**Background**

An explosives clearance company builds its own field equipment. Its teams need a remotely driven, tracked bomb disposal robot with a folding arm and two grippers, a strong one and a lighter one that reaches farther. It goes into houses, stairwells and vehicles so that nobody has to. About 60 are needed a year. It is a premium product: reliability comes before price, but no money is to be spent without effect.

**Goals**

- Lift 6 kg with the strong gripper, the arm stretched out ahead, and 12 kg drawn in. The light gripper carries 3 kg.
- Reach 1.3 m from the arm's turning axis with the strong gripper and 1.6 m with the light one, which must also work 1.8 m above the ground.
- Strong gripper: open 140 mm, grip with 250 N. Light gripper: open 70 mm, grip with 45 N.
- Drive at 1.2 m/s and climb stairs and slopes of 35 degrees.
- Work for 3 hours at a mean draw of 170 W.
- Let the operator see ahead, behind and both grippers, also in the dark.

**Constraints**

- Mass 37 kg, for two people to carry.
- Stow in a vehicle bay 1.1 m long and 0.7 m wide.
- Sealed to IP65, for outdoor use.
- The company's power system is 25.2 V. The energy store must be changed in the field without tools.
- After a stop or a loss of power, the arm must not sink and the grippers must not let go. A stop control is needed on the robot itself.
- Accessories clamp onto a MIL-STD-1913 rail.

## Design

**Six kilograms at arm's length**

The stretched lift sets nearly everything. With 6 kg in the jaws about 1.43 m from the shoulder, the load alone makes 6 × 9.81 × 1.43 = 84 N m. The arm's own weight brings the shoulder to an estimated 167 N m. The same moment tries to tip the robot over its nose.

With plain tracks it would tip. I expect robot and load to have their common centre of mass about 220 mm ahead of the front axle. I could move the front wheels 250 mm forward, but then the vehicle is 1,080 mm long all the time and still has nothing to lift onto a step. So I put two tracked flippers on the front axle. Their tip wheels stand 256 mm from it, and laid down they move the tipping line past the centre of mass by 26 to 31 mm. That is 48.4 kg × 9.81 × 0.026 to 0.031 m = 12 to 15 N m in hand. It is thin, so the battery packs lie at the back of the open bay, the computer and radio go into the tail, and the controller starts each lift over a one-second ramp. The margin is still too little under a bomb, so the flippers must grow by 30 mm, which adds 48.4 × 9.81 × 0.03 = 14 N m. Two things have to be worked out for that. Turned past level behind the hull, longer flippers meet the ground sooner and lift the robot, so their travel must be settled with the hull moving. And with the whole weight on their tips they ask 134 N m of an actuator that gives 140.

Two flipper actuators would allow separate angles but cost another 1.9 kg. One hollow actuator turns both through a cross shaft, which runs inside the front axles. It gives 140 N m, against 48.4 × 9.81 × 0.252 = 120 with the whole weight on the tips, and its clutch slips at 180. One flipper may take all of that. The shaft is 42CrMo4 tempered to 1,000 MPa, 20 mm at pins, keys, bushes and seals, waisted to 16 and drilled 6.8. At the waists 180 N m gives 231 MPa in shear, about half of yield. The notches at keyways and pin holes are still to be reckoned.

**Two grippers on one link**

A second arm for the light gripper would need another set of large joints. Instead both grippers sit on one straight link that pivots at the second elbow, the strong one on the short end and the light one on the long end. Turning that elbow swaps them. The jaws end 258 and 648 mm from the pivot, so the light gripper gains 390 mm. Its 3 kg ask less of the shoulder than the 6 kg do.

The links measure 615 and 585 mm between joints and lie side by side, so they fold past each other. They are 42.4 mm tubes of 6061, bonded and screwed onto spigots. The upper arm has 2 mm of wall: 167 N m over 2,450 mm³ is 68 MPa, against 240 at yield. Beyond the first elbow 1.2 mm is enough, as even those 167 N m would make only 107 MPa, and every gram there counts against tipping.

For the shoulder a size 20 strain wave gear, with 120 N m peak at best, is out. I take a size 25 set of 160:1, good for 140 N m mean and 229 peak. Its frameless motor gives 1.45 × 160 × 0.7 = 162 N m without a pause and more for a short lift. The full load is therefore a lift and not a lasting duty. A larger drive would remove that limit, but its mass and width would come twice, because the first elbow uses the same drive. The second elbow and the turret get flat size 20 units. At the second elbow 12 kg ask 12 × 9.81 × 0.231 = 27 N m against 34 mean. The turret's crossed-roller bearing takes 187 N m of tilt against the 167, which leaves little for bumps: their moment has to be worked out, and above 187 a larger bearing fitted.

A camera mast pivots on the far side of the first elbow, with a small panning head.

**Jaws that hold without power**

Each finger is a parallelogram, so its pads stay parallel. One worm between two wheels closes both fingers. Spur gears would need a brake; a worm with a 4.9 degree lead locks itself at rest, if its friction is above 0.08. In the large gripper 6.5 N m × 25 × 0.37 gives 60 N m, and on two cranks 95 mm long that is 315 N a jaw. A swing of 58 degrees opens it by 2 × 95 × sin 58° = 161 mm.

Bronze wheels are the usual choice. At the motor's full torque and least friction each tooth sees 2.7 kN, about 400 MPa in bending, where bronze takes about 100. The wheels are nitrided 31CrMoV9 and the worms case-hardened 16MnCr5, in MoS2 grease. A needle bearing takes each worm's thrust, to keep it out of the gearbox.

**Hull, tracks and how they are made**

Two sealed housings, front and rear, are joined by ribbed side frames, with the bay between them. At 60 a year, dies for these housings would serve few pieces, so they are milled from 6061 plate, with pocket corners that a cutter can reach. Flat plates are laser-cut and the track guides folded from 5052. Wheels are turned from cast nylon or acetal and their spokes milled. Only tracks and jaw pads get moulds: a toothed belt with endless aramid cord can hardly be made otherwise.

Each track has a 240 W geared motor with a brake. At the wheel it gives about 12 N m rated and 30 peak, at 890 degrees a second. The front wheel and the flipper's wheel turn together on metal sleeves, so each motor also drives its flipper track. Fifteen axles of rollers carry each lower run, and a jack screw at the rear axle tensions it.

**Power and cables**

Two packs of 25.2 V and 14 Ah each feed their own half of the drives through their own contactor, so neither can charge the other. The arm's loom, two power cores and a signal cable, runs through the tubes and through 13 mm cable tubes in the hollow joints. Each joint's driver hangs on a spur. Slip rings feed the jaws, so the grippers can roll on.

Motors, reducers, brakes, bearings, seals, cameras and radio are bought.

**Building and servicing it**

The side frames go onto the front housing, then the axles, the rear housing, the drives and the electronics. Packs, tracks and flippers follow, then the deck with the turret drive under it. The arm is added from the turret outward, with keyed plugs in the post and at the first elbow. The small wrist draws out of its tube whole, and the large roll motor follows through the same tube.

**Against the brief**

- *6 kg ahead:* missed. The drives' sums hold for a short lift, but until the flippers grow only 12 to 15 N m are left against tipping, and the one-second ramp takes an estimated 5.5 of them.
- *12 kg drawn in:* at 0.7 m it makes 82 N m, below the 84 of the stretched load; to be tested.
- *3 kg, light gripper:* 3 × 9.81 × 1.82 = 54 N m from the load at the shoulder; to be tested.
- *Reach:* met, 1.45 m and 1.85 m against 1.3 and 1.6. *Height:* met, 230 + 1,848 = 2,078 mm against 1,800.
- *Grippers:* openings met, 161 and 80 mm against 140 and 70. Forces work out at 315 and 55 N against 250 and 45; to be tested with worn worms.
- *Speed:* met, 1.42 m/s at the tracks' cord against 1.2.
- *35 degrees:* 42.4 × 9.81 × sin 35° = 239 N against 262 N rated from both tracks, before friction in the tracks, which may take the rest; the peak of 30 N m gives 656 N. How long the motors bear more than their rating has to be worked out, and the climb tested, with the grip on stairs.
- *3 hours:* 0.95 × 706 Wh / 170 W = 3.9 h for both packs together, with the last 5% kept back. The rear one lasts only if it gives at most 0.95 × 353 / 3 = 112 W, so the split has to be worked out.
- *View:* met, seven cameras with infrared lamps, in nose, tail, mast and around both grippers.
- *Mass:* missed. I add up 42.4 kg against 37: hull 24.3, flippers and front wheels 6.0, turret and arm 12.1. A lighter hull would tip sooner, so I ask the company: may it stay this heavy, or shall the stretched load shrink, so that arm and hull can both be lighter?
- *Stowing:* met, about 0.97 m long with the flippers folded back, and 599 mm wide over the screw heads, against 1.1 m and 700 mm.
- *IP65:* gaskets, O-rings and lip seals throughout; to be tested.
- *25.2 V and changing packs:* the voltage is met. Six thumb screws and two hand-tightened plugs free the packs, but only if the arm, which folds over the bay, is raised before they run flat. For that the controller keeps back the last 5% of the rear pack, which feeds the arm: it warns the operator from 20%, and at 5% it stops the tracks. Of the 18 Wh then left the arm needs less than 1, and the electronics, at about 40 W, leave some 25 minutes to raise it.
- *Stop and power loss:* there is a mushroom button at the tail. The shoulder's brake holds 1.5 × 160 = 240 N m against 167, the second elbow's 0.8 × 160 = 128 against 27. The worms lock only while friction exceeds tan 4.9° × cos 20° = 0.08; with MoS2 grease and under vibration that is to be tested. The wrists' roll has no brake, only 913:1 of gearing, so its holding is to be tested. Whichever creeps needs a motor brake.
- *Accessory rail:* met, on the zoom camera's hood.
- *Price:* not costed yet; that and the drives' life, on which reliability hangs, must be worked out before release.

Some weak spots remain. Stretched out sideways the robot tips at an estimated 1.3 kg, so full loads are lifted over the nose. The controller weighs each load by the shoulder motor's current, as the mean of a short lift and a short lowering, so that friction cancels. From that, the joints' angles and the hull's tilt it reckons the centre of mass, and it stops the arm 15 mm before the tipping line; only drawing in stays free. That keeps 48.4 × 9.81 × 0.015 = 7 N m, against the 5.5 that the ramp takes. The model shows neither this guard nor the rear pack's reserve, and the controller needs both before release. How closely it weighs is to be tested. The mast is one short link and brings its camera only to about 1.33 m. The lifting bails stand behind the centre of mass, so each carrier's other hand takes a flipper. A turning flipper can crush it, so the stop button must be pressed first, which cuts the flippers' power and closes their brake; a plate beside each bail, on top of the side frame, says so. Steel on steel in the grippers suits only slow, short moves, and its wear needs a life test.

The longer flippers are not in the model below yet. They hold up its release, as does the company's answer on mass.

design.py (build123d, millimetres) builds the pieces and their assembly, and ends with product, the parts list, where each made piece names the folder of its shop programs. Part 1 of 5:

FILE: design.py
"""Tracked bomb disposal robot: two tracks, two flippers, a folding arm with two grippers, and a camera mast."""

import functools
import math
from collections import defaultdict
from contextlib import contextmanager
from types import SimpleNamespace as Sizes

from build123d import *


# Running gear. Sizes along an axle count from the robot's middle plane.
AXLE_HEIGHT = 100
BELT, CLEAT_HIGH, CLEAT_ROOT, CLEAT_TOP, CLEAT_BEVEL, CLEAT_NOTCH = 3, 7, 13, 8, 4, (20, 1.5)
CORD = 0.6  # the tension cord in the middle of each belt
WHEEL_R, WHEEL_TEETH, FLIPPER_WHEEL_TEETH, TIP_WHEEL_TEETH = 90, 54, 51, 30
TOOTH_PITCH = 2 * math.pi * (WHEEL_R + BELT / 2) / WHEEL_TEETH  # along the cord
FLIPPER_WHEEL_R, TIP_WHEEL_R = (round(teeth * TOOTH_PITCH / (2 * math.pi) - BELT / 2, 2) for teeth in (FLIPPER_WHEEL_TEETH, TIP_WHEEL_TEETH))
TOOTH_R, TOOTH_HIGH = 3, 2.8
WHEELBASE = round(59 * TOOTH_PITCH, 1)
RIB_WIDE, RIB_HIGH = 8, 4  # guide rib inside each track
TRACK_Y, TRACK_WIDE, WHEEL_WIDE, WHEEL_WEB = 208, 72, 64, 16
SPOKES, SPOKE, RIM, HUB_D, HUB_RECESS, HUB_BORE, HUB_PCD = 24, 2.6, 6.5, 74, 62, 35, 48
DRIVE_SLEEVE, DRIVE_SLEEVE_WALL, CLAMP_RING, FLIPPER_WHEEL_WEB = 8, 1.2, 2, 4
DRIVE_HOLE = DRIVE_SLEEVE + 0.1
FLIPPER_Y, FLIPPER_WIDE, FLIPPER_LENGTH = 271.5, 30, 255.7  # the length suits a belt of 89 teeth
OUTER_PLATE, INNER_PLATE, FLIPPER_IN, FLIPPER_OUT = 4, 3, 254, 289
TRUSS_RIBS = ((99, 29), (148, 22), (197, 16))  # place along the flipper, and height of its two screws
TRUSS_SCREWS = [(x, s * y) for x, y in TRUSS_RIBS for s in (1, -1)] + [(TRUSS_RIBS[0][0], 0)]
TIP_SCREW_Y, FLIPPER_HUB_PCD, FLIPPER_WASHER = 10, 42, (8.4, 24, 2)
CROSS_SHAFT_D, FLIPPER_MOTOR_PCD, COUPLER_Y, COUPLER_PCD, CROSS_PIN, CROSS_PINS = 20, 62, 100, 52, 6, (9.5, 21.5)
CROSS_SHAFT_BORE, CROSS_SHAFT_CENTRE, WAIST_D, WAIST_BLEND, JOURNAL_SPARE = 6.8, 9, 16, 16, 1
FLIPPER_KEY, FLIPPER_KEY_Y, FLIPPER_DOWEL, FLIPPER_HUB, FLIPPER_FLANGE = 22, 276, 6, (35, 25), (55, 8)
AXLE_ENDS, BUSH_LONG, SHAFT_SEAL = (128, 261), 15, (26, 4)
AXLE_PILOT, AXLE_WAIST_D, AXLE_WAIST = HUB_BORE - 0.1, 27, (219, 254)  # under the wheel spacer
SEAT_TIGHT, PIN_TIGHT, GRIND_STOCK = 0.01, 0.02, 0.22  # on the diameter: bearing seats, pins and keys, bores ground after hardening
GEAR_MODULE, GEAR_TEETH, PINION_TEETH, GEAR_WIDE, GEAR_Y = 1.5, 53, 49, 8, 133
AXLE_GEAR_SEAT, AXLE_FLATS = 29.94, 27
PINION_KEYWAY, FLIPPER_KEYWAY = (4, 7.8), (6, 12.8)  # DIN 6885: width, and floor from the axis
MOTOR_X = -GEAR_MODULE * (GEAR_TEETH + PINION_TEETH) / 2
BRACKET, MOTOR_BRACKET_Y, FLIPPER_BRACKET_Y = 8, 123, 8
MOTOR_FEET, FLIPPER_FEET, BRACKET_DOWELS = (-24, 0, 24), (-33, -22, 22, 33), (-12, 12)
SLAB_X, SLAB_HALF, KEEL_X, KEEL_Y, KEEL_TOP = -44, 14, -36, (0, 6), -16  # under and beside the flipper bracket
SLEEVE_D, SLEEVE_FLANGE, SLEEVE_PCD = 50, 76, 64
STUB_SCREWS = [(x, y) for x in (-11, 11) for y in (-41, 41)]  # a key reaches them between the wheel's spokes
STUB_PLATE, STUB_TRAVEL, STUB_TAKEN_UP = (44, 98), 10, 2
JACK_X, JACK_HIGH, JACK_BLOCK, JACK_SCREWS = -592, 4, 8, ((0, -11), (0, 11))
ROLLER_D, ROLLER_WIDE, ROLLER_PITCH, ROLLERS, ROLLER_Y = 26, 12, 28, 15, 24
ROLLER_AXLE, ROLLER_BORE, ROLLER_RACE, ROLLER_LANE = 10, 8, 5, 13.6
ROLLER_Z = WHEEL_R - ROLLER_D / 2
RIB_ROLLER_D, RIB_ROLLER_RACE = ROLLER_D - 2 * RIB_HIGH, 12
RAIL_WIDE, RAIL_BOSS, RAIL_POSTS = 10, 15, (-182, -70, 70, 182)
RAIL_Y = TRACK_Y - (RIB_ROLLER_RACE + RAIL_WIDE) / 2
GUIDE, GUIDE_HALF, GUIDE_LEG, GUIDE_BEND, GUIDE_Y = 2.5, 204, 68, 105, (171, 240)
GUIDE_SCREWS, GUIDE_SCREW_Y = (-156, -68, 68, 156), 179

# Hull, about the middle of the front axle.
HULL_Y, NOSE_X, NOSE_R, BULKHEAD_X, END_WALL = 158, 73, 35, -208, 8
BELLY_Z, FLOOR_Z, PAD_Z, BOSS_Z, NOSE_WALL = -48, -45.5, -41.5, -37.5, 5
SEAM_Z, LEDGE_Z, DECK_Z = 28, 31, 67
GASKET, GASKET_GAP, GASKET_STOP = 1, 0.8, 1.2
DECK_RIB_X, DECK_RIB_Z = (-34, -29), 37
DECK_DOWEL, DECK_DOWEL_LONG, DECK_DOWEL_PROUD = (61, FLIPPER_BRACKET_Y + BRACKET / 2), 24, 7  # from the buttress into the deck's front wall
LID_SCREW_Y = (-140, -84, -28, 28, 84, 140)
DECK_SCREWS = [(x, y) for x in (BULKHEAD_X + 4, NOSE_X - 4) for y in LID_SCREW_Y]
TAIL_X, BAY_X, TAIL_SEAM_Z, TAIL_WALL, EAR_X, EAR_Y = -680, -560, 4, 6, -655, 170
TAIL_SCREWS = ([(x, y) for x in (TAIL_X + 3, BAY_X - 3) for y in range(-140, 141, 35)] + [(x, s * (HULL_Y - 3)) for x in (-580, -615, -650) for s in (1, -1)]
               + [(TAIL_X + 3, s * (EAR_Y - 3)) for s in (1, -1)])
ANTENNA_X, ANTENNA_Y, GPS_AT = -665, 160, (-612, 132)
FRAME_REAR, FRAME_LOW, FRAME_TOP, FRAME_THIN, FRAME_THICK, FRAME_WEB = -649, -48, 56, 12, 30, 2
FRAME_RIBBED = (-500, -128)
FRAME_COLUMNS = ((-497.5, -435), (-432.5, -370), (-367.5, -305), (-217, -175), (-172.5, -130.5))
FRAME_ROWS = ((-42, -10.5), (-8, 21.5), (24, 53.5))
FRAME_FINS, FIN_PITCH = (-302.5, -228), 16
WEB_SCREWS = ((-204, -28), (-204, 0), (-204, 14), (-563, -32), (-563, -14))  # through the frame's web
END_SCREWS = ((69, -8), (69, 12))  # through its solid nose
TAIL_SCREW = (-640, -28)  # sunk under the rear stub
STRIP_X, STRIP_SCREWS = -222.5, (-36, -15, 6, 27, 48)
LUG_X, LUG_Z, LUG_OUT = -401, 36, 48
LUG_SEAT, LUG_FOOT, LUG_SCREWS = 7, 8, [(x, z) for x in (-14, 14) for z in (-7, 12)]
BAIL, BAIL_X, BAIL_Z, BAIL_HALF, BAIL_HIGH = 5, -382, 15, 62, 60
BAIL_LIFT, BAIL_STUD, BAIL_PLAY = 52, 7, 0.4
SHEET, BAY_SHEET, BAY_FLOOR_Z, LEDGE = 2, 1.5, -22, 12
BAY_SCREWS = [(BAY_X + 7.5, y) for y in (-84, -26, 26, 84)] + [(BULKHEAD_X - 7.5, y) for y in (-84, 84)]  # thumb screws
BELLY_SCREWS, BELLY_SCREW_Y = (-545, -450, -336, -267), 164
PACK, PACK_X, PACK_Y, PACK_FOOT = (142, 272, 26), (-476, -326), -14, 4  # at the back of the bay, against the arm's moment
PACK_EARS = [(x, PACK[1] / 2 + 8) for x in (-36, 36)]
PACK_PEGS = [(at + x, PACK_Y + y) for at in PACK_X for x, y in PACK_EARS]
BEAM, BEAM_X, BEAM_SCREWS = 6, sum(PACK_X) / 2, (-150, -50, 50, 150)
GLAND_Y, GLAND_Z = 132, -35
FLANK_WALL, FLANK_DRAIN = 2, 16
FRONT_FLANK, TAIL_FLANK = (-197, -31, 23), (-634, -569, -7)  # pockets behind the frames: both ends, and the top
PACK_SOCKET_Y, PACK_SOCKET_Z, PLUG_ELBOW, PLUG_TAIL, PLUG_LEAN = 22, 5, 28, 30, 45  # over the bay floor, with 25 free round each plug's ring
PLUG_NOTCH = 64  # to each side, in the bay floor and its ledge
TAIL_PORTS, TAIL_PORT_Z = (-12, 12, 66), -9
TAIL_CAMERA_Z, SWITCH_Y, STOP_Y = -18, 26, -32
PANEL_Y, PANEL_Z, PANEL_HIGH, LENS_Y, LAMP_Y = 81, 49, 30, 22, -40
LAMP_LEAD = (-64, -4)
PANEL_SCREWS = [(y, z) for y in (-76, 0, 76) for z in (-10, 10)]
COVER_X, COVER_Y, COVER_SCREW_Y = -167, 26.5, 18
BOARD_X, BOARD_SIZE, DRIVER_Y = -155, (84, 124), 88
BOARD_HOLES = [(x, y) for x in (-37, 37) for y in (-57, 0, 57)]
POWER_PLUGS = {"rear pack": (-31, -22), "front pack": (-35, -45), "right track": (35, -44), "flippers": (35, -32.5), "arm": (35, -19.5), "left track": (35, -8),
               "arm signals": (36, 17), "nose": (36, 34), "computer": (1, 56), "rear trunk": (-24, 56)}  # pin 1 of each
DRIVER_HOLES = ((-31, 0), (31, 0))
RADIO_X, RADIO_Y, COMPUTER_X, COMPUTER_Y = -615, -85, -620, 108
JUNCTION_Y, JUNCTION, JUNCTION_HOLES = 32, (40, 56, 14), ((0, -33), (0, 33))
BOX_HOLES = [(x, y) for x in (-18, 18) for y in (-38, 38)]
COMPUTER_HOLES = [(y, x) for x, y in BOX_HOLES]

# Arm. Sizes across it count from the turret's axis.
TURRET_X, TURRET_Y, SHOULDER_HIGH = 17, -30, 62
POST_WIDE, POST_Y, POST_FLANGE, POST_FOOT, POST_CAP_PCD, POST_WAY_Y, POST_BORE = 66, (-21, 11), 76, 6, 59, -5, 54
LINK_1, LINK_2, LINK_3, MAST = 615, 585, 421, 456
TUBE_D, MAST_D = 42.4, 30
TUBE_WALL, LIGHT_WALL, MAST_WALL = 2, 1.2, 1  # upper arm; forearm and link 3; mast
SPIGOT, BOND_LINE = 32, 0.1
RING_LEAD, POST_LEAD_ANGLE, TUBE_LEAD_ANGLE = 0.5, 30, 20  # at the mouths that an O-ring slides into
NECK_WIDE, DRUM_OFFSET, KNUCKLE_OFFSET = 46, 23, 8
KNUCKLE_D, KNUCKLE_LONG, KNUCKLE_NECK, KNUCKLE_TUBE_Z, KNUCKLE_PCD = 62, 58, 42, 22.5, 56
MAST_HUB_D, MAST_HUB_LONG, MAST_HUB_NECK, MAST_HUB_PCD, MAST_NECK = 50, 33, 34, 28, 45
CAP, JOINT_GAP, PILOT = 2.5, 1, 1.5

# Joint drives, along their axis from the drum's output face
# Shoulder and first elbow are alike: a strain wave set of size 25 (ring 85, cup 63, 34 long) and a crossed-roller ring 70 x 86 x 8 round its cup.
SHOULDER = Sizes(drum=100, step=85, step_high=4, floor=6.5, room=86, neck=60, neck_bore=31, tube_z=35, reducer=85, pcd=79, ties=(12, 15), back=37, register=72,
                 output=48, output_pcd=30, screw=6, land=74, seal=82, cup=63, stator=73, iron=16, air_gap=54, brake=46, brake_z=23, brake_flange=2, board_z=26,
                 cap_ring=(82, 4), cap_screws=(93, 30), loom_r=39.75)
CUP_Z, CUP_BOSS, CUP_BORE, RING_Z, RING_PILOT, OUTPUT_BEARING = 3, 3, 20, 27, 67, "RA7008"
# Second elbow and turret have flat units of size 20 with their own output bearing; the turret's has the large one, on a circle of 70.
ELBOW = Sizes(drum=92, step=78, step_high=8, floor=4.5, room=87, neck=56, neck_bore=34, tube_z=36, reducer=70, pcd=64, ties=(4, 45), back=25, register=58,
              output=48, output_pcd=36, screw=5, land=48, seal=54, cup=51, stator=56, iron=11, air_gap=38, brake=50, brake_z=15, brake_flange=2.5, board_z=24.5,
              cap_ring=(74, 2), cap_screws=(80, 0), loom_r=33.25)
TURRET = Sizes(**{**vars(ELBOW), "floor": 4, "output": 68, "output_pcd": 60, "screw": 4, "land": 68, "seal": 76})
TURRET_SEAT, TURRET_FLANGE, TURRET_PCD = 11, 90, 84
ROTOR_BEARING, ROTOR_BEARING_SEAT, ROTOR_BEARING_LIP = "6704", 27 - SEAT_TIGHT, 25.5
FLOATING_SEAT, WAVE_SPRING, WAVE_ROOM = 27.02, (23, 26.8, 0.3), 0.7  # the front bearing slides, on a wave spring (bore, outside, strip) of this fitted height
DRUM_RIB, DRUM_FLOOR = 7, 11  # in the second elbow's drum
POST_SCREW_ANGLES = (30, 60, 90, 120, 150, 240, 270, 300)
DRIVE_TURN = -30  # brings a drive's cable notch before the drum's neck
# From the reducer's back face:
STATOR_Z, WINDING, BRAKE_NEST, CAP_Z, CAP_RELIEF, MAGNET_HIGH, FRONT_BEARING_Z = 3.5, 3, 8.5, 34, 1, 4, -13
ROTOR_SHAFT_D, ROTOR_SEAT_D, BRAKE_HUB_D, MAGNET_D, JOINT_BOARD_D, JOINT_BOARD_PCD, PCB = 20, 24, 28, 23, 71, 42, 1.6
CABLE_TUBE_D, CABLE_WAY, CABLE_NOTCH, CABLE_BUSH = 15, 13, 13, 16
LOOM_PITCH, LOOM_PLUG, LOOM_PLUG_LONG, LOOM_WAY = 2.55, 11, 16, 20  # the harness parts in the post and in the knuckle; its plugs pass the cable tubes
SPLICE_D, SPLICE_LONG = 10, 16  # in each drum's neck a spur leaves the harness for the driver board

# Link 3, about the second elbow's axis.
WRIST_X, WRIST_Y, WRIST_Z, WRIST_COVER, WRIST_PANEL, COLLAR, PALM_X = (-110, 46), 34, 27.5, 2.5, 0.6, 20, 56
WRIST_CORNERS = [(y, z) for y in (-25, 25) for z in (-20, 20)]
COLLAR_SCREWS = [(y, z) for y in (-22, 22) for z in (-23.8, 23.8)]
COLLAR_SEAT, COLLAR_WAY = 41, (12.7, 19.1)
WRIST_SCREW_ANGLES = (67.5, 112.5, 157.5, 202.5, 247.5, 292.5)
WRIST_BOARD, WRIST_BOARD_X, WRIST_BOARD_POST = (100, 40), -42, 7
WRIST_BOARD_HOLES = [(x, y) for x in (-46, 46) for y in (-16, 16)]
WRIST_COVER_SCREWS = [(x, z) for x in (-88, -36, 2) for z in (-25, 25)] + [(-106.5, z) for z in range(-18, 19, 12)] + [(27, -18), (27, 18)]
CAMERA_X, CAMERA_Y, CAMERA_HIGH, CAMERA_LENS_Z, CAMERA_CABLE_X = (-95, 2), 33, 44, 21, -73
CAMERA_BASE_SCREWS, CAMERA_BASE_BUTTONS = [(x, s * y) for x, y in ((-99, 10), (18, 19)) for s in (1, -1)], [(33, -27), (33, 27)]
CAMERA_BOX_SCREWS = [(x, y) for x in (-92, -1) for y in (-20, 20)]
BEZEL_SCREWS = [(y, z) for y in (-28, 28) for z in (-15.5, 15.5)]
ZOOM_SCREWS, SIDE_RAIL_X, SIDE_RAIL_SCREWS = (-55, -20), -43, (-20, 20)
CHIN_POD = Sizes(long=74, half=30, high=25, slope=22, screw_y=17)
HEAD_POD = Sizes(long=48, half=21, high=27, slope=7, screw_y=15)
POD_WALL, WRIST_POCKET = 1.5, 3
ROLL_SHAFT, ROLL_MOTOR_PCD, ROLL_PLATE = 8, 24, 4
PLATE_D, PLATE_THICK, PLATE_SCREW_ANGLES, PLATE_SCREW_SUNK = 35, 6.5, (30, 150, 270), 0.2  # the small roll motor's plate
SLEEVE_RING, SLEEVE_RING_Z, SLIP_SCREW_Z = 37.5, -43.5, 35.5
SLIP_D, SLIP_LONG, SLIP_ROOM, SLIP_PIN, SPINDLE_TAIL, INDEX_MAGNET = 32, 33, 33, (-8, 9), 38, 3
ROLL_KEYWAY, SHAFT_FLAT = (2, 5), 0.5  # DIN 6885, and the depth of the flats on rotor and worm shafts
WRIST_CABLE_Y, CHIN_CABLE_X, HEAD_CABLE, LEAD_PCD, LEAD_HOLE = -20, -6, (17, 8), 18, 3.5

# Grippers, from the back of the palm
LARGE = Sizes(block=(7, 27, 6.5), motor_x=0, motor_pcd=ROLL_MOTOR_PCD, motor_screw=3, screw_long=12, motor_pilot=16, back=7, bridge=(45.5, 53, 15.5), pivot=(28, 27.5), offset=(21, -16.5),
              module=1.5, teeth=25, worm=(19, 38), hub=13, shaft=8, thrust=21, wheel=7, crank=5, plate=5, follower=4, pin=5, dowel=(4, 9.5), eye=7,
              crank_hub=13.5, link=95, bows=(10, 20), blade=(31, 79, 10), pad=(45, 33, 6), swing=58,
              bearing=(35, 44, 5), flange=(54, 5), flange_pcd=44, land=38, span=19, body=122, hollow=(32.4, 116),
              rim=(41.4, 6), seal=3, screw_ring=3, ring=(33, 1.5, -0.6))
SMALL = Sizes(block=(50, 22, 3), motor_x=31, motor_pcd=17, motor_screw=2, screw_long=10, motor_pilot=10, back=38, bridge=(67, 73, 11), pivot=(54, 15.5), offset=(16, -9),
              module=1, teeth=19, worm=(48.5, 61), hub=9, shaft=4, thrust=14, wheel=5, crank=3, plate=4, follower=3, pin=3, dowel=(2, 4.2), eye=4,
              crank_hub=6.5, link=95, bows=(2, 4), blade=(24, 78, 7), pad=(51, 24, 5), swing=25,
              bearing=(25, 32, 4), flange=(42, 5), flange_pcd=35, land=27, span=16, body=56, hollow=(22, 50),
              rim=(21.8, 4), seal=2, screw_ring=2.5, ring=(28, 1, 0.7))
NEEDLE_BEARING, SECTOR_SPARE, WHEEL_BACKLASH, RIM_SHIFT, WHEEL_WINDOW, MOTOR_PILOT_DEEP = 4, 27, 0.1, 0.5, (7, 8), 2.5
FINGER_PLAY, NOSE_RING, SMALL_NOSE_PCD, SLEEVE_COLLAR = 0.3, 4, 37, 8

FLIPPER_ANGLE, TURRET_ANGLE, LINK_1_ANGLE, LINK_2_ANGLE, LINK_3_ANGLE, MAST_ANGLE = 10, 2, 18.5, 9, -4, 9

# Metric screws: pitch, clearance hole, key of a cap screw, and head (across, high) of ISO 4762 and ISO 7380.
PITCH = {2: 0.4, 2.5: 0.45, 3: 0.5, 4: 0.7, 5: 0.8, 6: 1, 8: 1.25}
CLEARANCE = {2: 2.4, 2.5: 2.9, 3: 3.4, 4: 4.5, 5: 5.5, 6: 6.6, 8: 9}
KEY = {2: 1.5, 2.5: 2, 3: 2.5, 4: 3, 5: 4, 6: 5, 8: 6}
SMALL_KEY = {2: 1.3, 2.5: 1.5, 3: 2, 4: 2.5, 5: 3, 6: 4, 8: 5}
CAP_HEAD = {2: (3.8, 2), 2.5: (4.5, 2.5), 3: (5.5, 3), 4: (7, 4), 5: (8.5, 5), 6: (10, 6)}
BUTTON_HEAD = {2.5: (4.7, 1.4), 3: (5.7, 1.65), 4: (7.6, 2.2), 5: (9.5, 2.75), 6: (10.5, 3.3), 8: (14, 4.4)}
SUNK_HEAD = 2.24  # ISO 10642, times the thread

X, Y, Z, ORIGIN = Vector(1, 0, 0), Vector(0, 1, 0), Vector(0, 0, 1), Vector(0, 0, 0)
ADD, CUT = Mode.ADD, Mode.SUBTRACT
SIDES = (1, -1)


# ---------------------------------------------------------------- features

def polar(r, angle):
    return r * math.cos(math.radians(angle)), r * math.sin(math.radians(angle))


def bolt_circle(pcd, count, z=0, start=0):
    return [(*polar(pcd / 2, start + 360 * k / count), z) for k in range(count)]


def level(points, z):
    return [(x, y, z) for x, y in points]


def outline(*corners):
    """A face through corners (x, y), or (x, y, radius) where they are rounded."""
    face = Face(Wire.make_polygon([(*c[:2], 0) for c in corners]))
    for x, y, r in (c for c in corners if len(c) == 3 and c[2]):
        face = face.fillet_2d(r, [face.vertices().sort_by_distance((x, y, 0))[0]])
    return face if face.normal_at().Z > 0 else -face


def oblong(x0, x1, y0, y1, r=0):
    return outline((x0, y0, r), (x1, y0, r), (x1, y1, r), (x0, y1, r))


def corners_of(sketch):
    """The vertices at which a sketch's edges meet at an angle."""
    found = []
    for vertex in sketch.vertices():
        ways = [e.tangent_at(end) for e in sketch.edges() for end in (0, 1) if (e.position_at(end) - Vector(vertex)).length < 1e-4]
        if len(ways) == 2 and abs(ways[0].dot(ways[1])) < 0.999:
            found.append(vertex)
    return found


def prism(face, start, end, axis="z", mode=ADD):
    """Extrudes a face drawn in (x, y), in (x, z) for axis y, or in (y, z) for axis x."""
    plane, way = {"x": (Plane.YZ, X), "y": (Plane.XZ, Y), "z": (Plane.XY, Z)}[axis]
    extrude(Pos(way * start) * (plane * face), end - start, dir=way, mode=mode)


def block(x0, x1, y0, y1, z0, z1, r=0, mode=ADD):
    prism(oblong(x0, x1, y0, y1, r), z0, z1, mode=mode)


def half_section(corners):
    """Half of a round piece's section, through corners (diameter, z), or (diameter, z, chamfer)."""
    spots, points = [Vector(c[0] / 2, 0, c[1]) for c in corners], []
    for k, (corner, spot) in enumerate(zip(corners, spots)):
        if len(corner) == 3 and corner[2]:
            points += [spot + (near - spot).normalized() * corner[2] for near in (spots[k - 1], spots[(k + 1) % len(spots)])]
        elif not points or (spot - points[-1]).length > 1e-6:
            points.append(spot)
    return Face(Wire.make_polygon(points))


def turned(*corners, mode=ADD):
    revolve(half_section(corners), Axis.Z, mode=mode)


def barrel(d, z0, z1, bore=0, edge=0):
    turned((bore, z0), (d, z0, edge), (d, z1, edge), (bore, z1))


def waist(bar, d, start, end):
    """Thins a shaft to d, with a blend at each end."""
    beyond = WAIST_BLEND - math.sqrt(WAIST_BLEND ** 2 - (WAIST_BLEND - (bar - d) / 2) ** 2)
    revolve(Plane.XZ * oblong(d / 2, d / 2 + 3 * WAIST_BLEND, start - beyond, end + beyond, WAIST_BLEND), Axis.Z, mode=CUT)


def rounds(points, way, corners, mode):
    """A round feature at each point, its z running along way."""
    tool = Solid.revolve(half_section(corners), 360, Axis.Z)
    add([Plane(Vector(p), z_dir=way) * tool for p in points], mode=mode)


def bosses(points, way, d, high, edge=0):
    rounds(points, way, [(0, 0), (d, 0), (d, high, edge), (0, high)], ADD)


def bores(points, way, d, depth, lead=0):
    rounds(points, way, [(0, 0), (d + 2 * lead, 0), (d, lead), (d, depth), (0, depth)], CUT)


def tapped(points, way, size, depth):
    """Blind threads, with the tap drill's run-out and point."""
    core, drilled = round(size - PITCH[size] + 0.001, 1 if size > 3 else 2), depth + 2 * PITCH[size]
    rounds(points, way, [(0, 0), (size, 0), (size, depth), (core, depth), (core, drilled), (0, drilled + 0.182 * core)], CUT)


def screw_holes(points, way, size, depth):
    bores(points, way, CLEARANCE[size], depth)


def countersunk(points, way, size, depth, sunk=0):
    bores(points, way, CLEARANCE[size], depth, (SUNK_HEAD * size - CLEARANCE[size]) / 2 + sunk)


def counterbored(points, way, size, depth, sunk):
    head = CAP_HEAD[size][0] + 0.7
    rounds(points, way, [(0, 0), (head, 0), (head, sunk), (CLEARANCE[size], sunk), (CLEARANCE[size], depth), (0, depth)], CUT)


def screw_seal_seats(points, way, bore):
    """For O-rings of this bore and 1 mm cord, which lie round screws."""
    bores(points, way, bore + 2.4, GASKET_GAP)


def lead_in(point, way, d, angle):
    """Widens a bore's mouth beyond the O-ring that slides into it."""
    long = RING_LEAD / math.tan(math.radians(angle))
    rounds([point], way, [(0, 0), (d + 2 * RING_LEAD, 0), (d, long), (0, long)], CUT)


def keyway(wide, floor, long):
    block(0, floor, -wide / 2, wide / 2, 0, long, mode=CUT)


def d_shape(d):
    """A shaft's section, or its hub's bore, with the flat on +x."""
    x = d / 2 - SHAFT_FLAT
    y = math.sqrt(d * d / 4 - x * x)
    return Face(Wire([Edge.make_three_point_arc((x, y), (-d / 2, 0), (x, -y)), Edge.make_line((x, -y), (x, y))]))


def gear_face(module, teeth, backlash):
    """An involute wheel of 20 degrees, with a tooth on +x."""
    pitch_r = module * teeth / 2
    base, tip, root = pitch_r * math.cos(math.radians(20)), pitch_r + module, pitch_r - 1.25 * module
    involute = lambda r: math.tan(a := math.acos(min(base / r, 1))) - a
    half = lambda r: math.degrees((math.pi * module / 2 - backlash) / (2 * pitch_r) + involute(pitch_r) - involute(r))
    low, edges = max(base, root), []
    for k in range(teeth):
        at = lambda r, side, step=0: polar(r, 360 * (k + step) / teeth + side * half(r))
        for side in SIDES:
            edges.append(Edge.make_three_point_arc(at(low, side), at((low + tip) / 2, side), at(tip, side)))
            if low > root:
                edges.append(Edge.make_line(at(root, side), at(low, side)))
        edges += [Edge.make_line(at(tip, -1), at(tip, 1)), Edge.make_line(at(root, 1), at(root, -1, 1))]
    face = Face(Wire.combine(edges)[0])
    return face if face.normal_at().Z > 0 else -face


def make_ring(bore, d, wide, edge=0):
    """Seals, bushes, washers, spacers and the like, standing on z = 0."""
    with BuildPart() as ring:
        barrel(d, 0, wide, bore, edge)
    return ring.part


# ---------------------------------------------------------------- hull

RIM_Z, TAIL_RIM_Z = SEAM_Z - GASKET_GAP, TAIL_SEAM_Z - GASKET_GAP
ROOM_X, ROOM_Y = (BULKHEAD_X + END_WALL, NOSE_X - END_WALL), HULL_Y - 4
BRACKET_PLACES = [(MOTOR_X, s * (MOTOR_BRACKET_Y + BRACKET / 2), MOTOR_FEET) for s in SIDES] + [(0, FLIPPER_BRACKET_Y + BRACKET / 2, FLIPPER_FEET)]
NOSE_STEPS = [(42, FLOOR_Z), (52, PAD_Z), (60, -35), (ROOM_X[1], -28)]  # the room steps up inside the nose


def add_ledge(wall, way):
    """The bay floor lies on this ledge"""
    half = [(wall - way, 100), (wall, 100), (wall, 92, 5.5), (wall + LEDGE * way, 92, 2)]
    prism(outline(*half, *[(x, -y, *r) for x, y, *r in half[::-1]]), BAY_FLOOR_Z - 6, BAY_FLOOR_Z)


def pocket_flanks(start, end, top, wall):
    """Thins a housing's side walls where the frames back them."""
    middle = (start + end) / 2
    for s in SIDES:
        for face in (oblong(start, end, FLOOR_Z, top, 7.5), oblong(middle - FLANK_DRAIN / 2, middle + FLANK_DRAIN / 2, BELLY_Z, FLOOR_Z)):
            prism(face, *sorted((s * HULL_Y, s * (HULL_Y - wall + FLANK_WALL))), "y", CUT)


def low_bay_pocket():
    """In each end wall of the bay, under the ledge and beside the gland"""
    return oblong(-143, GLAND_Y - 12, FLOOR_Z, BAY_FLOOR_Z - 8, 7.5)


def tub_mouth():
    """The nose wall is thinned between the deck's screws"""
    wall, thin = ROOM_X[1], NOSE_X - NOSE_WALL
    bays = [c for y0, y1 in zip(LID_SCREW_Y, LID_SCREW_Y[1:]) if y0 * y1 > 0 for c in ((wall, y0 + 4), (thin, y0 + 8, 10), (thin, y1 - 8, 10), (wall, y1 - 4))]
    return outline((ROOM_X[0], -ROOM_Y, 10), (wall, -ROOM_Y, 10), *bays, (wall, ROOM_Y, 10), (ROOM_X[0], ROOM_Y, 10))


def make_front_housing():
    """The tub with the rounded nose, which carries the drives and the power electronics."""
    posts = [(BOARD_X + x, y) for x, y in BOARD_HOLES] + [(BOARD_X + x, s * DRIVER_Y) for x, _ in DRIVER_HOLES for s in SIDES]
    with BuildPart() as tub:
        prism(outline((BULKHEAD_X, BELLY_Z), (NOSE_X, BELLY_Z, NOSE_R), (NOSE_X, SEAM_Z), (BULKHEAD_X, SEAM_Z)), -HULL_Y, HULL_Y, "y")
        block(BULKHEAD_X + GASKET_STOP, NOSE_X - GASKET_STOP, -HULL_Y, HULL_Y, RIM_Z, SEAM_Z, mode=CUT)  # the deck seats on the two lips that this leaves
        add_ledge(BULKHEAD_X, -1)
        block(BULKHEAD_X - 2 * LEDGE, BULKHEAD_X, -PLUG_NOTCH, PLUG_NOTCH, BELLY_Z, BAY_FLOOR_Z, 7.5, CUT)  # no floor lies here
        for front, z in NOSE_STEPS:
            block(ROOM_X[0], front, -ROOM_Y, ROOM_Y, z, RIM_Z, 10, CUT)
        prism(tub_mouth(), -16, RIM_Z, mode=CUT)
        # Slab, keel and buttress lead the flippers' torque into the nose, and a dowel on into the deck
        slab = [(43, SLAB_HALF + 9), (42, SLAB_HALF + 9), (42, SLAB_HALF, 8), (SLAB_X, SLAB_HALF, 8)]
        buttress = [([(front + 1, 14), (front, 14), (front, 5, 7.2), (42, 5, 2.5)], low, high) for (front, low), (_, high) in zip(NOSE_STEPS[1:], [*NOSE_STEPS[2:], (0, RIM_Z)])]
        for half, low, high in ((slab, FLOOR_Z, PAD_Z), *buttress):
            prism(outline(*[(x, BRACKET_PLACES[-1][1] + s * y, *r) for s in SIDES for x, y, *r in half[::s]]), low, high)
        right, left = KEEL_Y  # the keel keeps the slab flat, so that the bracket's four screws share the load
        keel = [(KEEL_X, right, 2.5), (KEEL_X, left, 2.5), (42, left, 7.2), (42, left + 8)]
        for (front, low), (_, high) in zip(NOSE_STEPS[1:], [*NOSE_STEPS[2:], (0, KEEL_TOP)]):
            prism(outline((front + 1, right - 9), (front, right - 9), (front, right, 7.2), *keel, (front + 1, left + 8)), low, high)
        bores([(*DECK_DOWEL, RIM_Z)], -Z, 4 - PIN_TIGHT, DECK_DOWEL_LONG - DECK_DOWEL_PROUD)
        prism(outline((0, BELLY_Z), (NOSE_X, BELLY_Z, NOSE_R), (NOSE_X, 0), (90, 0), (90, -60), (0, -60)), -HULL_Y, HULL_Y, "y", CUT)
        for s in SIDES:  # the bulkhead is pocketed from the bay
            prism(oblong(s * (PACK_SOCKET_Y + 12), s * 143, BAY_FLOOR_Z + 3, 16, 7.5), BULKHEAD_X, ROOM_X[0] - 2.5, "x", CUT)
        prism(low_bay_pocket(), BULKHEAD_X, ROOM_X[0] - 2.5, "x", CUT)
        pocket_flanks(*FRONT_FLANK, HULL_Y - ROOM_Y)
        for x, y, feet in BRACKET_PLACES:
            block(x - 31, x + 31, y - 7, y + 7, FLOOR_Z, PAD_Z, 3)
            countersunk([(x + d, y, BELLY_Z) for d in feet], Z, 4, 7)
            bores([(x + d, y, PAD_Z) for d in feet], -Z, 7.1, GASKET_GAP)  # O-ring seats
            bores([(x + d, y, PAD_Z) for d in BRACKET_DOWELS], -Z, 4 - PIN_TIGHT, 7)
        bosses(level([p for p in posts if p[0] > BOARD_X], FLOOR_Z), Z, 7, BOSS_Z - FLOOR_Z)
        for post_x, post_y in (p for p in posts if p[0] < BOARD_X):  # these grow out of the bulkhead
            half = [(ROOM_X[0] - 1, 12), (ROOM_X[0], 12), (ROOM_X[0], 3.5, 7.2), (post_x + 3.5, 3.5, 3)]
            prism(outline(*[(x, post_y + s * y, *r) for s in SIDES for x, y, *r in half[::s]]), FLOOR_Z, BOSS_Z)
        tapped(level(posts, BOSS_Z), -Z, 3, 7.5)
        tapped(level(DECK_SCREWS, RIM_Z), -Z, 3, 7.5)
        bores([(x, y, BAY_FLOOR_Z) for x, y in BAY_SCREWS if x > -300], -Z, 3, 6)
        for s in SIDES:
            bores([(0, s * HULL_Y, 0)], -s * Y, SLEEVE_D, 4)
            bores([(0, s * HULL_Y, 0)], -s * Y, SLEEVE_D + 2.3, 2)  # O-ring seat
            tapped([(x, s * HULL_Y, z) for x, z in WEB_SCREWS + END_SCREWS if x > BULKHEAD_X], -s * Y, 4, 9.5)
        bores([(BULKHEAD_X, GLAND_Y, GLAND_Z)] + [(BULKHEAD_X, s * PACK_SOCKET_Y, PACK_SOCKET_Z) for s in SIDES], X, 12, END_WALL)
    return tub.part


def make_deck():
    """The hood over the front housing. The turret's reducer hangs from a slab between the front wall and a cross rib, which carry the arm's moment."""
    inside, turret = DECK_Z - 2, (TURRET_X, TURRET_Y)
    room = oblong(ROOM_X[0] + 3, ROOM_X[1] - END_WALL, 3 - ROOM_Y, ROOM_Y - 3, 8)
    rib, slab = oblong(*DECK_RIB_X, -HULL_Y, HULL_Y), oblong(DECK_RIB_X[0], NOSE_X, TURRET_Y - 50, TURRET_Y + 50)
    cover_screws = [(COVER_X, s * COVER_Y + d * COVER_SCREW_Y) for s in SIDES for d in SIDES]
    with BuildPart() as deck:
        block(BULKHEAD_X, NOSE_X, -HULL_Y, HULL_Y, SEAM_Z, LEDGE_Z, 2)
        block(*ROOM_X, -ROOM_Y, ROOM_Y, LEDGE_Z, DECK_Z, 3)
        chamfer(deck.edges().group_by(Axis.Z)[-1], 1)
        for top, standing in ((DECK_RIB_Z, []), (DECK_Z - TURRET_SEAT, [rib]), (inside, [rib, slab])):
            with BuildSketch() as pocket:
                add(room)
                with Locations(turret):
                    Circle(TURRET_FLANGE / 2 + 1)
                for face in standing:
                    add(face, mode=CUT)
                fillet(corners_of(pocket.sketch_local), 8)
            prism(pocket.sketch, SEAM_Z, top, mode=CUT)
        bores([(*turret, DECK_Z)], -Z, TURRET.seal, TURRET_SEAT, 0.5)
        tapped([Vector(*turret) + p for p in bolt_circle(TURRET_PCD, 12, DECK_Z - TURRET_SEAT)], Z, 3, 7.5)
        screw_holes(level(DECK_SCREWS, SEAM_Z), Z, 3, 3)
        bores([(*DECK_DOWEL, SEAM_Z)], Z, 4.1, DECK_DOWEL_PROUD + 1, 0.5)
        block(COVER_X - 9, COVER_X + 9, -50, 50, inside - 1.5, inside, 4)  # gives socket and breather their thread
        for s in SIDES:
            for y0, y1 in ((88, 118), (121, 149)):  # the pockets beside the camera panel
                prism(oblong(s * y0, s * y1, LEDGE_Z + 3, DECK_Z - 4, 3.5), ROOM_X[1] - 5, ROOM_X[1], "x", CUT)
            bores([(COVER_X, s * COVER_Y, DECK_Z)], -Z, 12, 4)
        bosses(level(cover_screws, inside), -Z, 6.5, 7)
        tapped(level(cover_screws, DECK_Z), -Z, 2.5, 6)
        tapped([(ROOM_X[1], y, PANEL_Z + z) for y, z in PANEL_SCREWS], -X, 2.5, 5.2)
        bores([(ROOM_X[1], LENS_Y, PANEL_Z)], -X, 13, END_WALL)
        bores([(ROOM_X[1], LAMP_LEAD[0], PANEL_Z + LAMP_LEAD[1])], -X, 5.5, END_WALL)
    return deck.part


def make_deck_gasket():
    with BuildPart() as gasket:
        block(BULKHEAD_X + GASKET_STOP + 0.1, NOSE_X - GASKET_STOP - 0.1, -HULL_Y, HULL_Y, 0, GASKET, 2)
        block(*ROOM_X, -ROOM_Y, ROOM_Y, 0, GASKET, 10, CUT)
        screw_holes(level(DECK_SCREWS, 0), Z, 3, GASKET)
    return gasket.part


def make_camera_panel():
    """The dark panel in the nose; x runs across the robot and z forward."""
    with BuildPart() as panel:
        block(-PANEL_Y, PANEL_Y, -PANEL_HIGH / 2, PANEL_HIGH / 2, 0, 7, 4)
        chamfer(panel.edges().group_by(Axis.Z)[-1], 1)
        block(LAMP_Y - 13, LAMP_Y + 13, -10, 6, 2, 7, 3, CUT)
        for s in SIDES:
            block(s * 3, s * 70, -11, 11, 6, 7, 3.5, CUT)
        block(LAMP_LEAD[0] - 3.5, LAMP_Y - 6, LAMP_LEAD[1] - 3.5, LAMP_LEAD[1] + 3.5, 0, 4, 3.4, CUT)  # for the lamp's lead
        bores([(LENS_Y, 0, 0)], Z, 12, 7)
        countersunk(level(PANEL_SCREWS, 7), -Z, 2.5, 7)
    return panel.part


def make_panel_gasket():
    with BuildPart() as gasket:
        block(-PANEL_Y, PANEL_Y, -PANEL_HIGH / 2, PANEL_HIGH / 2, 0, GASKET, 4)
        for s in SIDES:  # narrow strips, which the panel can squeeze between its screws
            block(s * 4, s * 72, 3 - PANEL_HIGH / 2, PANEL_HIGH / 2 - 3, 0, GASKET, 3, CUT)
        screw_holes(level(PANEL_SCREWS, 0), Z, 2.5, GASKET)
    return gasket.part


def make_deck_cover():
    """One shields the accessory socket, the other the hull's breather."""
    with BuildPart() as cover:
        block(-16, 16, -23, 23, 0, 11, 3)
        chamfer(cover.edges().group_by(Axis.Z)[-1], 1.5)
        block(-13, 13, -14, 14, 0, 9, 3.5, CUT)
        block(-13, 13, -14, 14, 10.4, 11, 3.2, CUT)
        countersunk([(0, s * COVER_SCREW_Y, 11) for s in SIDES], -Z, 2.5, 11)
    return cover.part


def tail_outline():
    half = [(BAY_X, HULL_Y, 0), (EAR_X, HULL_Y, 5.5), (EAR_X, EAR_Y, 3), (TAIL_X, EAR_Y, 3)]
    return outline(*half, *[(x, -y, r) for x, y, r in half[::-1]])


def tail_room():
    half = [(BAY_X - TAIL_WALL, HULL_Y - TAIL_WALL, 7.5), (EAR_X - 3, HULL_Y - TAIL_WALL, 3), (EAR_X - 3, EAR_Y - 3, 7.5), (TAIL_X + TAIL_WALL, EAR_Y - 3, 8)]
    return outline(*half, *[(x, -y, r) for x, y, r in half[::-1]])


def make_rear_housing():
    """Holds the radio, the junction block and the computer; its ears carry the antennas."""
    units = ((RADIO_X, RADIO_Y, BOX_HOLES), (RADIO_X, JUNCTION_Y, JUNCTION_HOLES), (COMPUTER_X, COMPUTER_Y, COMPUTER_HOLES))
    floor, posts = FRAME_LOW + 2.5, [(x + dx, y + dy) for x, y, holes in units for dx, dy in holes]
    with BuildPart() as box:
        prism(tail_outline(), FRAME_LOW, TAIL_RIM_Z)
        with BuildSketch() as low:  # its two bulges keep the tail screws' holes blind
            add(tail_room())
            with Locations(*[(TAIL_SCREW[0], s * (HULL_Y - 2)) for s in SIDES]):
                Circle(10.5, mode=CUT)
            fillet(corners_of(low.sketch_local), 5.5)
        prism(low.sketch, floor, TAIL_RIM_Z, mode=CUT)
        prism(tail_room(), TAIL_SCREW[1] + 5, TAIL_RIM_Z, mode=CUT)
        add_ledge(BAY_X, 1)
        prism(low_bay_pocket(), BAY_X - TAIL_WALL + FLANK_WALL, BAY_X, "x", CUT)
        pocket_flanks(*TAIL_FLANK, TAIL_WALL)
        bores([(x, y, BAY_FLOOR_Z) for x, y in BAY_SCREWS if x < -300], -Z, 3, 6)
        bosses(level(posts, floor), Z, 8, 7)
        tapped(level(posts, floor + 7), -Z, 3, 6.5)
        tapped(level(TAIL_SCREWS, TAIL_RIM_Z), -Z, 3, 6.5)
        bores([(BAY_X, y, TAIL_PORT_Z) for y in TAIL_PORTS] + [(BAY_X, GLAND_Y, GLAND_Z)], -X, 12, TAIL_WALL)
        bores([(TAIL_X, y, TAIL_CAMERA_Z) for y in (0, SWITCH_Y)], X, 12, TAIL_WALL)
        bores([(TAIL_X, STOP_Y, TAIL_CAMERA_Z)], X, 16.2, TAIL_WALL)  # IEC 60947-5-1, D16
        for s in SIDES:
            prism(oblong(s * 52, s * 164, FRAME_LOW + 3, -7, 7.5), TAIL_X, TAIL_X + TAIL_WALL - 2, "x", CUT)
            tapped([(x, s * HULL_Y, z) for x, z in WEB_SCREWS if x < BAY_X], -s * Y, 4, 9)
            tapped([(TAIL_SCREW[0], s * HULL_Y, TAIL_SCREW[1])], -s * Y, 4, 9.2)
    return box.part


def make_rear_lid():
    with BuildPart() as lid:
        prism(tail_outline(), 0, SHEET)
        screw_holes(level(TAIL_SCREWS, 0), Z, 3, SHEET)
        screw_holes([(ANTENNA_X, s * ANTENNA_Y, 0) for s in SIDES], Z, 6, SHEET)
        screw_holes([(*GPS_AT, 0)], Z, 6, SHEET)
    return lid.part


def make_rear_gasket():
    with BuildPart() as gasket:
        prism(tail_outline(), 0, GASKET)
        prism(tail_room(), 0, GASKET, mode=CUT)
        bores(level(TAIL_SCREWS, 0), Z, 3.1, GASKET)
    return gasket.part

def make_left_frame():
    """The ribbed side frame; its inner face is y = 0."""
    shape = outline((FRAME_REAR, FRAME_LOW, 4), (NOSE_X + 3, FRAME_LOW, NOSE_R + 3), (NOSE_X + 3, FRAME_TOP, 30), (FRAME_REAR, FRAME_TOP, 8))
    with BuildPart() as frame:
        prism(shape, 0, FRAME_THIN, "y")
        block(*FRAME_RIBBED, 0, FRAME_THICK, FRAME_LOW, FRAME_TOP)
        with BuildSketch() as pockets:
            add([oblong(*column, *row, 5.5) for column in FRAME_COLUMNS for row in FRAME_ROWS])
            add([oblong(*FRAME_FINS, -40 + k * FIN_PITCH, -26.5 + k * FIN_PITCH, 5.5) for k in range(6)])
            add([oblong(-645, -601, -20, 33, 8), oblong(-585, -503, -44, 53, 8), oblong(-125, -42, -45, 53, 8)])  # behind the wheels
            add([oblong(-39, 40, 40.5, 53, 5.5), oblong(42, 62, -31, 44, 8)])
        prism(pockets.sketch, FRAME_WEB, FRAME_THICK, "y", CUT)
        prism(oblong(*FRAME_COLUMNS[1], *FRAME_ROWS[2]), 0, LUG_SEAT, "y")  # leads the lug's moment into the ribs round it
        bores([(0, FRAME_THIN, 0)], -Y, SLEEVE_FLANGE + 0.4, 4)
        bores([(0, FRAME_THIN - 4, 0)], -Y, SLEEVE_D, FRAME_THIN, 0.5)
        bores([(x, 0, z) for x, z, _ in bolt_circle(SLEEVE_PCD, 6)], Y, 4, FRAME_THIN)
        bores([(x + STUB_TAKEN_UP - WHEELBASE, 0, z) for x, z in STUB_SCREWS], Y, 5, FRAME_THIN)
        bores([(JACK_X + x, 0, z) for x, z in JACK_SCREWS], Y, 4, FRAME_THIN)
        countersunk([(TAIL_SCREW[0], FRAME_THIN, TAIL_SCREW[1])], -Y, 4, FRAME_THIN)
        through = [*WEB_SCREWS, *END_SCREWS, *[(BAIL_X + s * BAIL_HALF, BAIL_Z) for s in SIDES]]
        screw_holes([(x, 0, z) for x, z in through], Y, 4, FRAME_THIN)
        screw_holes([(LUG_X + x, 0, LUG_Z + z) for x, z in LUG_SCREWS], Y, 5, LUG_SEAT)
        tapped([(STRIP_X, FRAME_THICK, z) for z in STRIP_SCREWS], -Y, 4, 9.5)
        bores([(x, BELLY_SCREW_Y - HULL_Y, FRAME_LOW) for x in BELLY_SCREWS], Z, 3, 8)
        bores([(x - WHEELBASE / 2, GUIDE_SCREW_Y - HULL_Y, FRAME_LOW) for x in GUIDE_SCREWS], Z, 4, 8)
    return frame.part


def make_right_frame():
    left = make_left_frame()
    with BuildPart() as frame:
        add(left)
        mirror(about=Plane.XZ, mode=Mode.REPLACE)
    return frame.part


def make_bay_floor():
    with BuildPart() as floor:
        with BuildSketch():
            add(oblong(BAY_X + 0.5, BULKHEAD_X - 0.5, 0.5 - HULL_Y, HULL_Y - 0.5, 2))
            for s in SIDES:  # passes the bails when it is lifted to change the packs
                add(oblong(BAIL_X - 78, BAIL_X + 88, s * (HULL_Y - 8.5), s * EAR_Y, 3), mode=CUT)
            add(oblong(BULKHEAD_X - 46, BULKHEAD_X + 9, -PLUG_NOTCH, PLUG_NOTCH, 6), mode=CUT)  # and the packs' plugs
            with Locations((BEAM_X, 0)), GridLocations(35, 50, 8, 4):
                SlotOverall(42, 6, rotation=55, mode=CUT)
        extrude(amount=BAY_SHEET)
        screw_holes(level(BAY_SCREWS, 0), Z, 3, BAY_SHEET)
    return floor.part


def make_belly_plate():
    """The skid under the battery packs. It bears on both frames, both housings and the beam, and gives less under the robot's weight than the packs' feet are high"""
    with BuildPart() as plate:
        block(BAY_X - TAIL_WALL, BULKHEAD_X + END_WALL, -EAR_Y, EAR_Y, 0, SHEET, 3)
        screw_holes([(x, s * BELLY_SCREW_Y, 0) for x in BELLY_SCREWS for s in SIDES] + [(BEAM_X, y, 0) for y in BEAM_SCREWS] + level(PACK_PEGS, 0), Z, 3, SHEET)
    return plate.part


def make_belly_beam():
    """Stands across the belly plate between the packs."""
    end, high = HULL_Y - 0.5, BAY_FLOOR_Z - FRAME_LOW - 0.5
    with BuildPart() as beam:
        with BuildSketch():
            add(oblong(-end, end, 0, high, 1))
            add(oblong(125, 147, 8, 40, 4), mode=CUT)
            with Locations(*[(x, high / 2) for x in (-86, -22, 22, 86)]):
                SlotOverall(38, 13, mode=CUT)
        extrude(amount=BEAM)
        tapped([(x, 0, BEAM / 2) for x in BEAM_SCREWS], Y, 3, 7)
    return beam.part


def make_track_guide():
    """The tray over the lower run of a track, turned up at both wheels; its underside is z = 0."""
    with BuildPart() as guide:
        with BuildSketch() as section:
            with BuildLine():
                centre, leg = Vector(GUIDE_HALF, 2 * GUIDE), Vector(polar(GUIDE_LEG, GUIDE_BEND))
                ends = []
                for r in (GUIDE, 2 * GUIDE):
                    bend = CenterArc(centre, r, -90, GUIDE_BEND)
                    Line((0, 2 * GUIDE - r), bend @ 0)
                    ends.append(Line(bend @ 1, bend @ 1 + leg) @ 1)
                Line(*ends)
                Line((0, 0), (0, GUIDE))
            make_face()
            mirror(about=Plane.YZ)
        prism(section.sketch, *GUIDE_Y, "y")
        screw_holes([(x, GUIDE_SCREW_Y, 0) for x in GUIDE_SCREWS] + [(x, RAIL_Y, 0) for x in RAIL_POSTS], Z, 4, GUIDE)
    return guide.part


ROLLER_X = [(k - (ROLLERS - 1) / 2) * ROLLER_PITCH for k in range(ROLLERS)]
RAIL_HIGH = ROLLER_Z + FRAME_LOW - GUIDE


def make_roller_rail():
    """Hangs under the guide beside the track's rib, and carries the rollers' axles, which lie in z = 0. Between them it is arched, so that a stone cannot press the track against it."""
    end = ROLLER_X[-1]
    posts = [c for x in RAIL_POSTS[::-1] for c in ((x + 8, RAIL_BOSS / 2, 5.5), (x + 8, RAIL_HIGH), (x - 8, RAIL_HIGH), (x - 8, RAIL_BOSS / 2, 5.5))]
    with BuildPart() as rail:
        with BuildSketch() as side:
            add(outline((-end, -1), (end, -1), (end, RAIL_BOSS / 2), *posts, (-end, RAIL_BOSS / 2)))
            with GridLocations(ROLLER_PITCH, 0, ROLLERS, 1):
                Circle(RAIL_BOSS / 2)
            fillet([v for v in corners_of(side.sketch_local) if v.Y < 0], 5.5)
        prism(side.sketch, -RAIL_WIDE / 2, RAIL_WIDE / 2, "y")
        bores([(x, RAIL_WIDE / 2, 0) for x in ROLLER_X], -Y, ROLLER_AXLE, RAIL_WIDE, 0.3)
        tapped([(x, 0, RAIL_HIGH) for x in RAIL_POSTS], -Z, 4, 9)
    return rail.part


def make_roller_axle():
    """Pressed through the rail until its collar holds the rib roller against it, with a road roller on each end"""
    shoulder, end, collar, seat = ROLLER_Y - ROLLER_RACE / 2, ROLLER_Y + ROLLER_RACE / 2 - 0.2, RIB_ROLLER_RACE / 2, ROLLER_BORE - 0.03
    pressed = ROLLER_AXLE + 0.03
    with BuildPart() as axle:
        turned((0, -end), (seat, -end, 0.3), (seat, -shoulder), (pressed, -shoulder, 0.3), (pressed, collar), (11, collar), (11, collar + 3), (ROLLER_AXLE, collar + 3),
               (ROLLER_AXLE, shoulder, 0.3), (seat, shoulder), (seat, end, 0.3), (0, end))
        for s in SIDES:
            tapped([(0, 0, s * end)], -s * Z, 5, 9)
    return axle.part


def make_roller_strip():
    """The screwed strip on the side frame, whose boss carries the return rollers' axle; y runs up."""
    top = RAIL_Y + RAIL_WIDE / 2 - HULL_Y - FRAME_THICK
    with BuildPart() as strip:
        prism(outline((-8, FRAME_LOW + 3, 4), (8, FRAME_LOW + 3, 4), (8, ROLLER_Z + 8, 4), (-8, ROLLER_Z + 8, 4)), 0, 8)
        block(-8, 8, ROLLER_Z - 8, ROLLER_Z + 8, 8, top, 4)
        block(-8, 8, ROLLER_Z - ROLLER_D / 2 - 2, ROLLER_Z + 8, 0, 3, mode=CUT)
        counterbored([(0, y, 8) for y in STRIP_SCREWS], -Z, 4, 8, 4)
        bores([(0, ROLLER_Z, top)], -Z, ROLLER_AXLE, top, 0.3)
    return strip.part


def make_lashing_lug():
    """The eye for a strap of 2 kN. Its foot fills the height of a pocket in the side frame, whose floor is y = 0."""
    end = LUG_OUT - LUG_SEAT
    with BuildPart() as lug:
        prism(outline((0, -11), (LUG_FOOT, -11), (LUG_FOOT, -4), (end, -4), (end, 4), (LUG_FOOT, 4), (LUG_FOOT, 16.5), (0, 16.5)), -24, 24, "x")
        prism(outline((-24, 0), (24, 0), (24, end, 6), (-24, end, 6)), -20, 20, mode=Mode.INTERSECT)
        block(-14, 14, end - 22, end - 12, -4, 4, 3.5, CUT)
        bores([(x, 0, z) for x, z in LUG_SCREWS], Y, 5, LUG_FOOT)
    return lug.part


def make_lifting_bail():
    """The arch on the inner face of a side frame. Its slotted legs slide up on two studs, which opens 110 x 61 for a hand above the frame."""
    foot, outer, inner = -BAIL_LIFT - 7, BAIL_HALF + 7, BAIL_HALF - 7
    half = [(outer, BAIL_HIGH, BAIL_HIGH), (outer, foot, 6), (inner, foot, 6), (inner, BAIL_HIGH - 10, BAIL_HIGH - 12)]
    with BuildPart() as bail:
        with BuildSketch():
            add(outline(*half, *[(-x, y, r) for x, y, r in half[::-1]]))
            with Locations(*[(s * BAIL_HALF, -BAIL_LIFT / 2) for s in SIDES]):
                SlotOverall(BAIL_LIFT + BAIL_STUD, BAIL_STUD + BAIL_PLAY, rotation=90, mode=CUT)
        extrude(amount=BAIL)
    return bail.part


def bail_stud_blank():
    neck = BAIL + BAIL_PLAY
    return [(0, 0), (BAIL_STUD, 0, 0.3), (BAIL_STUD, neck), (13, neck), (13, neck + 2, 0.5), (0, neck + 2)]


def make_bail_stud():
    with BuildPart() as stud:
        turned(*bail_stud_blank())
        bores([ORIGIN], Z, 4, 2 * BAIL)
    return stud.part


# ---------------------------------------------------------------- running gear

def belt_loop(r0, r1, span):
    """The face inside a belt round a wheel at the origin and one at x = span."""
    lean = math.degrees(math.acos((r0 - r1) / span))
    a, b = [Vector(polar(r0, s * lean)) for s in SIDES], [Vector(polar(r1, s * lean)) + X * span for s in SIDES]
    return Face(Wire([Edge.make_three_point_arc(a[0], (-r0, 0), a[1]), Edge.make_line(a[1], b[1]),
                      Edge.make_three_point_arc(b[1], (span + r1, 0), b[0]), Edge.make_line(b[0], a[0])]))


def belt_stations(r0, r1, span, pitch):
    """Even places along the cord of that belt, x pointing outward from its inner face. The first lies on -x."""
    r0, r1 = r0 + BELT / 2, r1 + BELT / 2
    lean, straight = math.acos((r0 - r1) / span), math.sqrt(span ** 2 - (r0 - r1) ** 2)
    wrap = r0 * (math.pi - lean)
    length = 2 * (wrap + straight + r1 * lean)
    count, stations = round(length / pitch), []
    for k in range(count):
        run, side = (k * length / count, 1) if 2 * k <= count else (length - k * length / count, -1)
        if run <= wrap + straight:
            angle = math.degrees(math.pi - min(run, wrap) / r0)
            at = Vector(polar(r0 - BELT / 2, angle)) + polar(max(run - wrap, 0), angle - 90)
        else:
            angle = math.degrees(lean - (run - wrap - straight) / r1)
            at = Vector(polar(r1 - BELT / 2, angle)) + X * span
        stations.append(Location((at.X, side * at.Y), side * angle))
    return stations


MAIN_BELT = (WHEEL_R, WHEEL_R, WHEELBASE, TRACK_WIDE)
FLIPPER_BELT = (FLIPPER_WHEEL_R, TIP_WHEEL_R, FLIPPER_LENGTH, FLIPPER_WIDE + 2)


def make_cord(r0, r1, span, wide):
    """An endless band of aramid cord."""
    inner, outer = (BELT - CORD) / 2, (BELT + CORD) / 2
    with BuildPart() as cord:
        with BuildSketch() as band:
            add(belt_loop(r0 + outer, r1 + outer, span))
            add(belt_loop(r0 + inner, r1 + inner, span), mode=CUT)
        prism(band.sketch, RIB_WIDE / 2 - 1, wide / 2)
    return cord.part


def both_cords(*belt):
    return [Rot(turn, 0, 0) * make_cord(*belt) for turn in (0, 180)]


def make_cleat(wide):
    """Bevelled at both ends; those of the main tracks dip in the middle."""
    root, top, half, (notch, deep) = BELT - 1, BELT + CLEAT_HIGH, wide / 2, CLEAT_NOTCH
    side = [(root, half), (top - CLEAT_BEVEL, half), (top, half - CLEAT_BEVEL)] + [(top, notch / 2), (top - deep, notch / 2 - 2 * deep)] * (wide == TRACK_WIDE)
    with BuildPart() as cleat:
        prism(outline((root, -CLEAT_ROOT / 2), (top, -CLEAT_TOP / 2), (top, CLEAT_TOP / 2), (root, CLEAT_ROOT / 2)), -half, half)
        prism(outline(*side, *[(x, -z) for x, z in side[::-1]]), -CLEAT_ROOT, CLEAT_ROOT, "y", Mode.INTERSECT)
    return cleat.part


def make_track(r0, r1, span, wide, lanes=()):
    """An endless rubber track, moulded over its cord: cross cleats outside; drive teeth, a guide rib and smooth lanes for the rollers inside."""
    tooth = Face(Wire([Edge.make_three_point_arc((TOOTH_R - TOOTH_HIGH, TOOTH_R), (-TOOTH_HIGH, 0), (TOOTH_R - TOOTH_HIGH, -TOOTH_R)),
                       Edge.make_line((TOOTH_R - TOOTH_HIGH, -TOOTH_R), (TOOTH_R - TOOTH_HIGH, TOOTH_R))]))
    cords, cleat = both_cords(r0, r1, span, wide), make_cleat(wide)
    with BuildPart() as track:
        with BuildSketch():
            add(belt_loop(r0 + BELT, r1 + BELT, span))
            add(belt_loop(r0, r1, span), mode=CUT)
            add([at * tooth for at in belt_stations(r0, r1, span, TOOTH_PITCH)])
        extrude(amount=wide / 2, both=True)
        add([at * cleat for at in belt_stations(r0, r1, span, 3 * TOOTH_PITCH)])
        for z in lanes:
            prism(belt_loop(r0, r1, span), z - ROLLER_LANE / 2, z + ROLLER_LANE / 2, mode=CUT)
        with BuildSketch() as rib:
            add(belt_loop(r0 + 1, r1 + 1, span))
            add(belt_loop(r0 - RIB_HIGH, r1 - RIB_HIGH, span), mode=CUT)
        prism(rib.sketch, -RIB_WIDE / 2, RIB_WIDE / 2)
        add(cords, mode=CUT)
    return track.part


def make_main_track():
    return make_track(*MAIN_BELT, lanes=(-ROLLER_Y, ROLLER_Y))


def make_flipper_track():
    return make_track(*FLIPPER_BELT)


def tread(r, wide):
    """Corners of a wheel's rim, from below to above, with the groove for the track's rib."""
    groove, half = 2 * (r - RIB_HIGH - 0.5), RIB_WIDE / 2 + 0.5
    return [(2 * r, -wide / 2), (2 * r, -half), (groove, -half), (groove, half), (2 * r, half), (2 * r, wide / 2)]
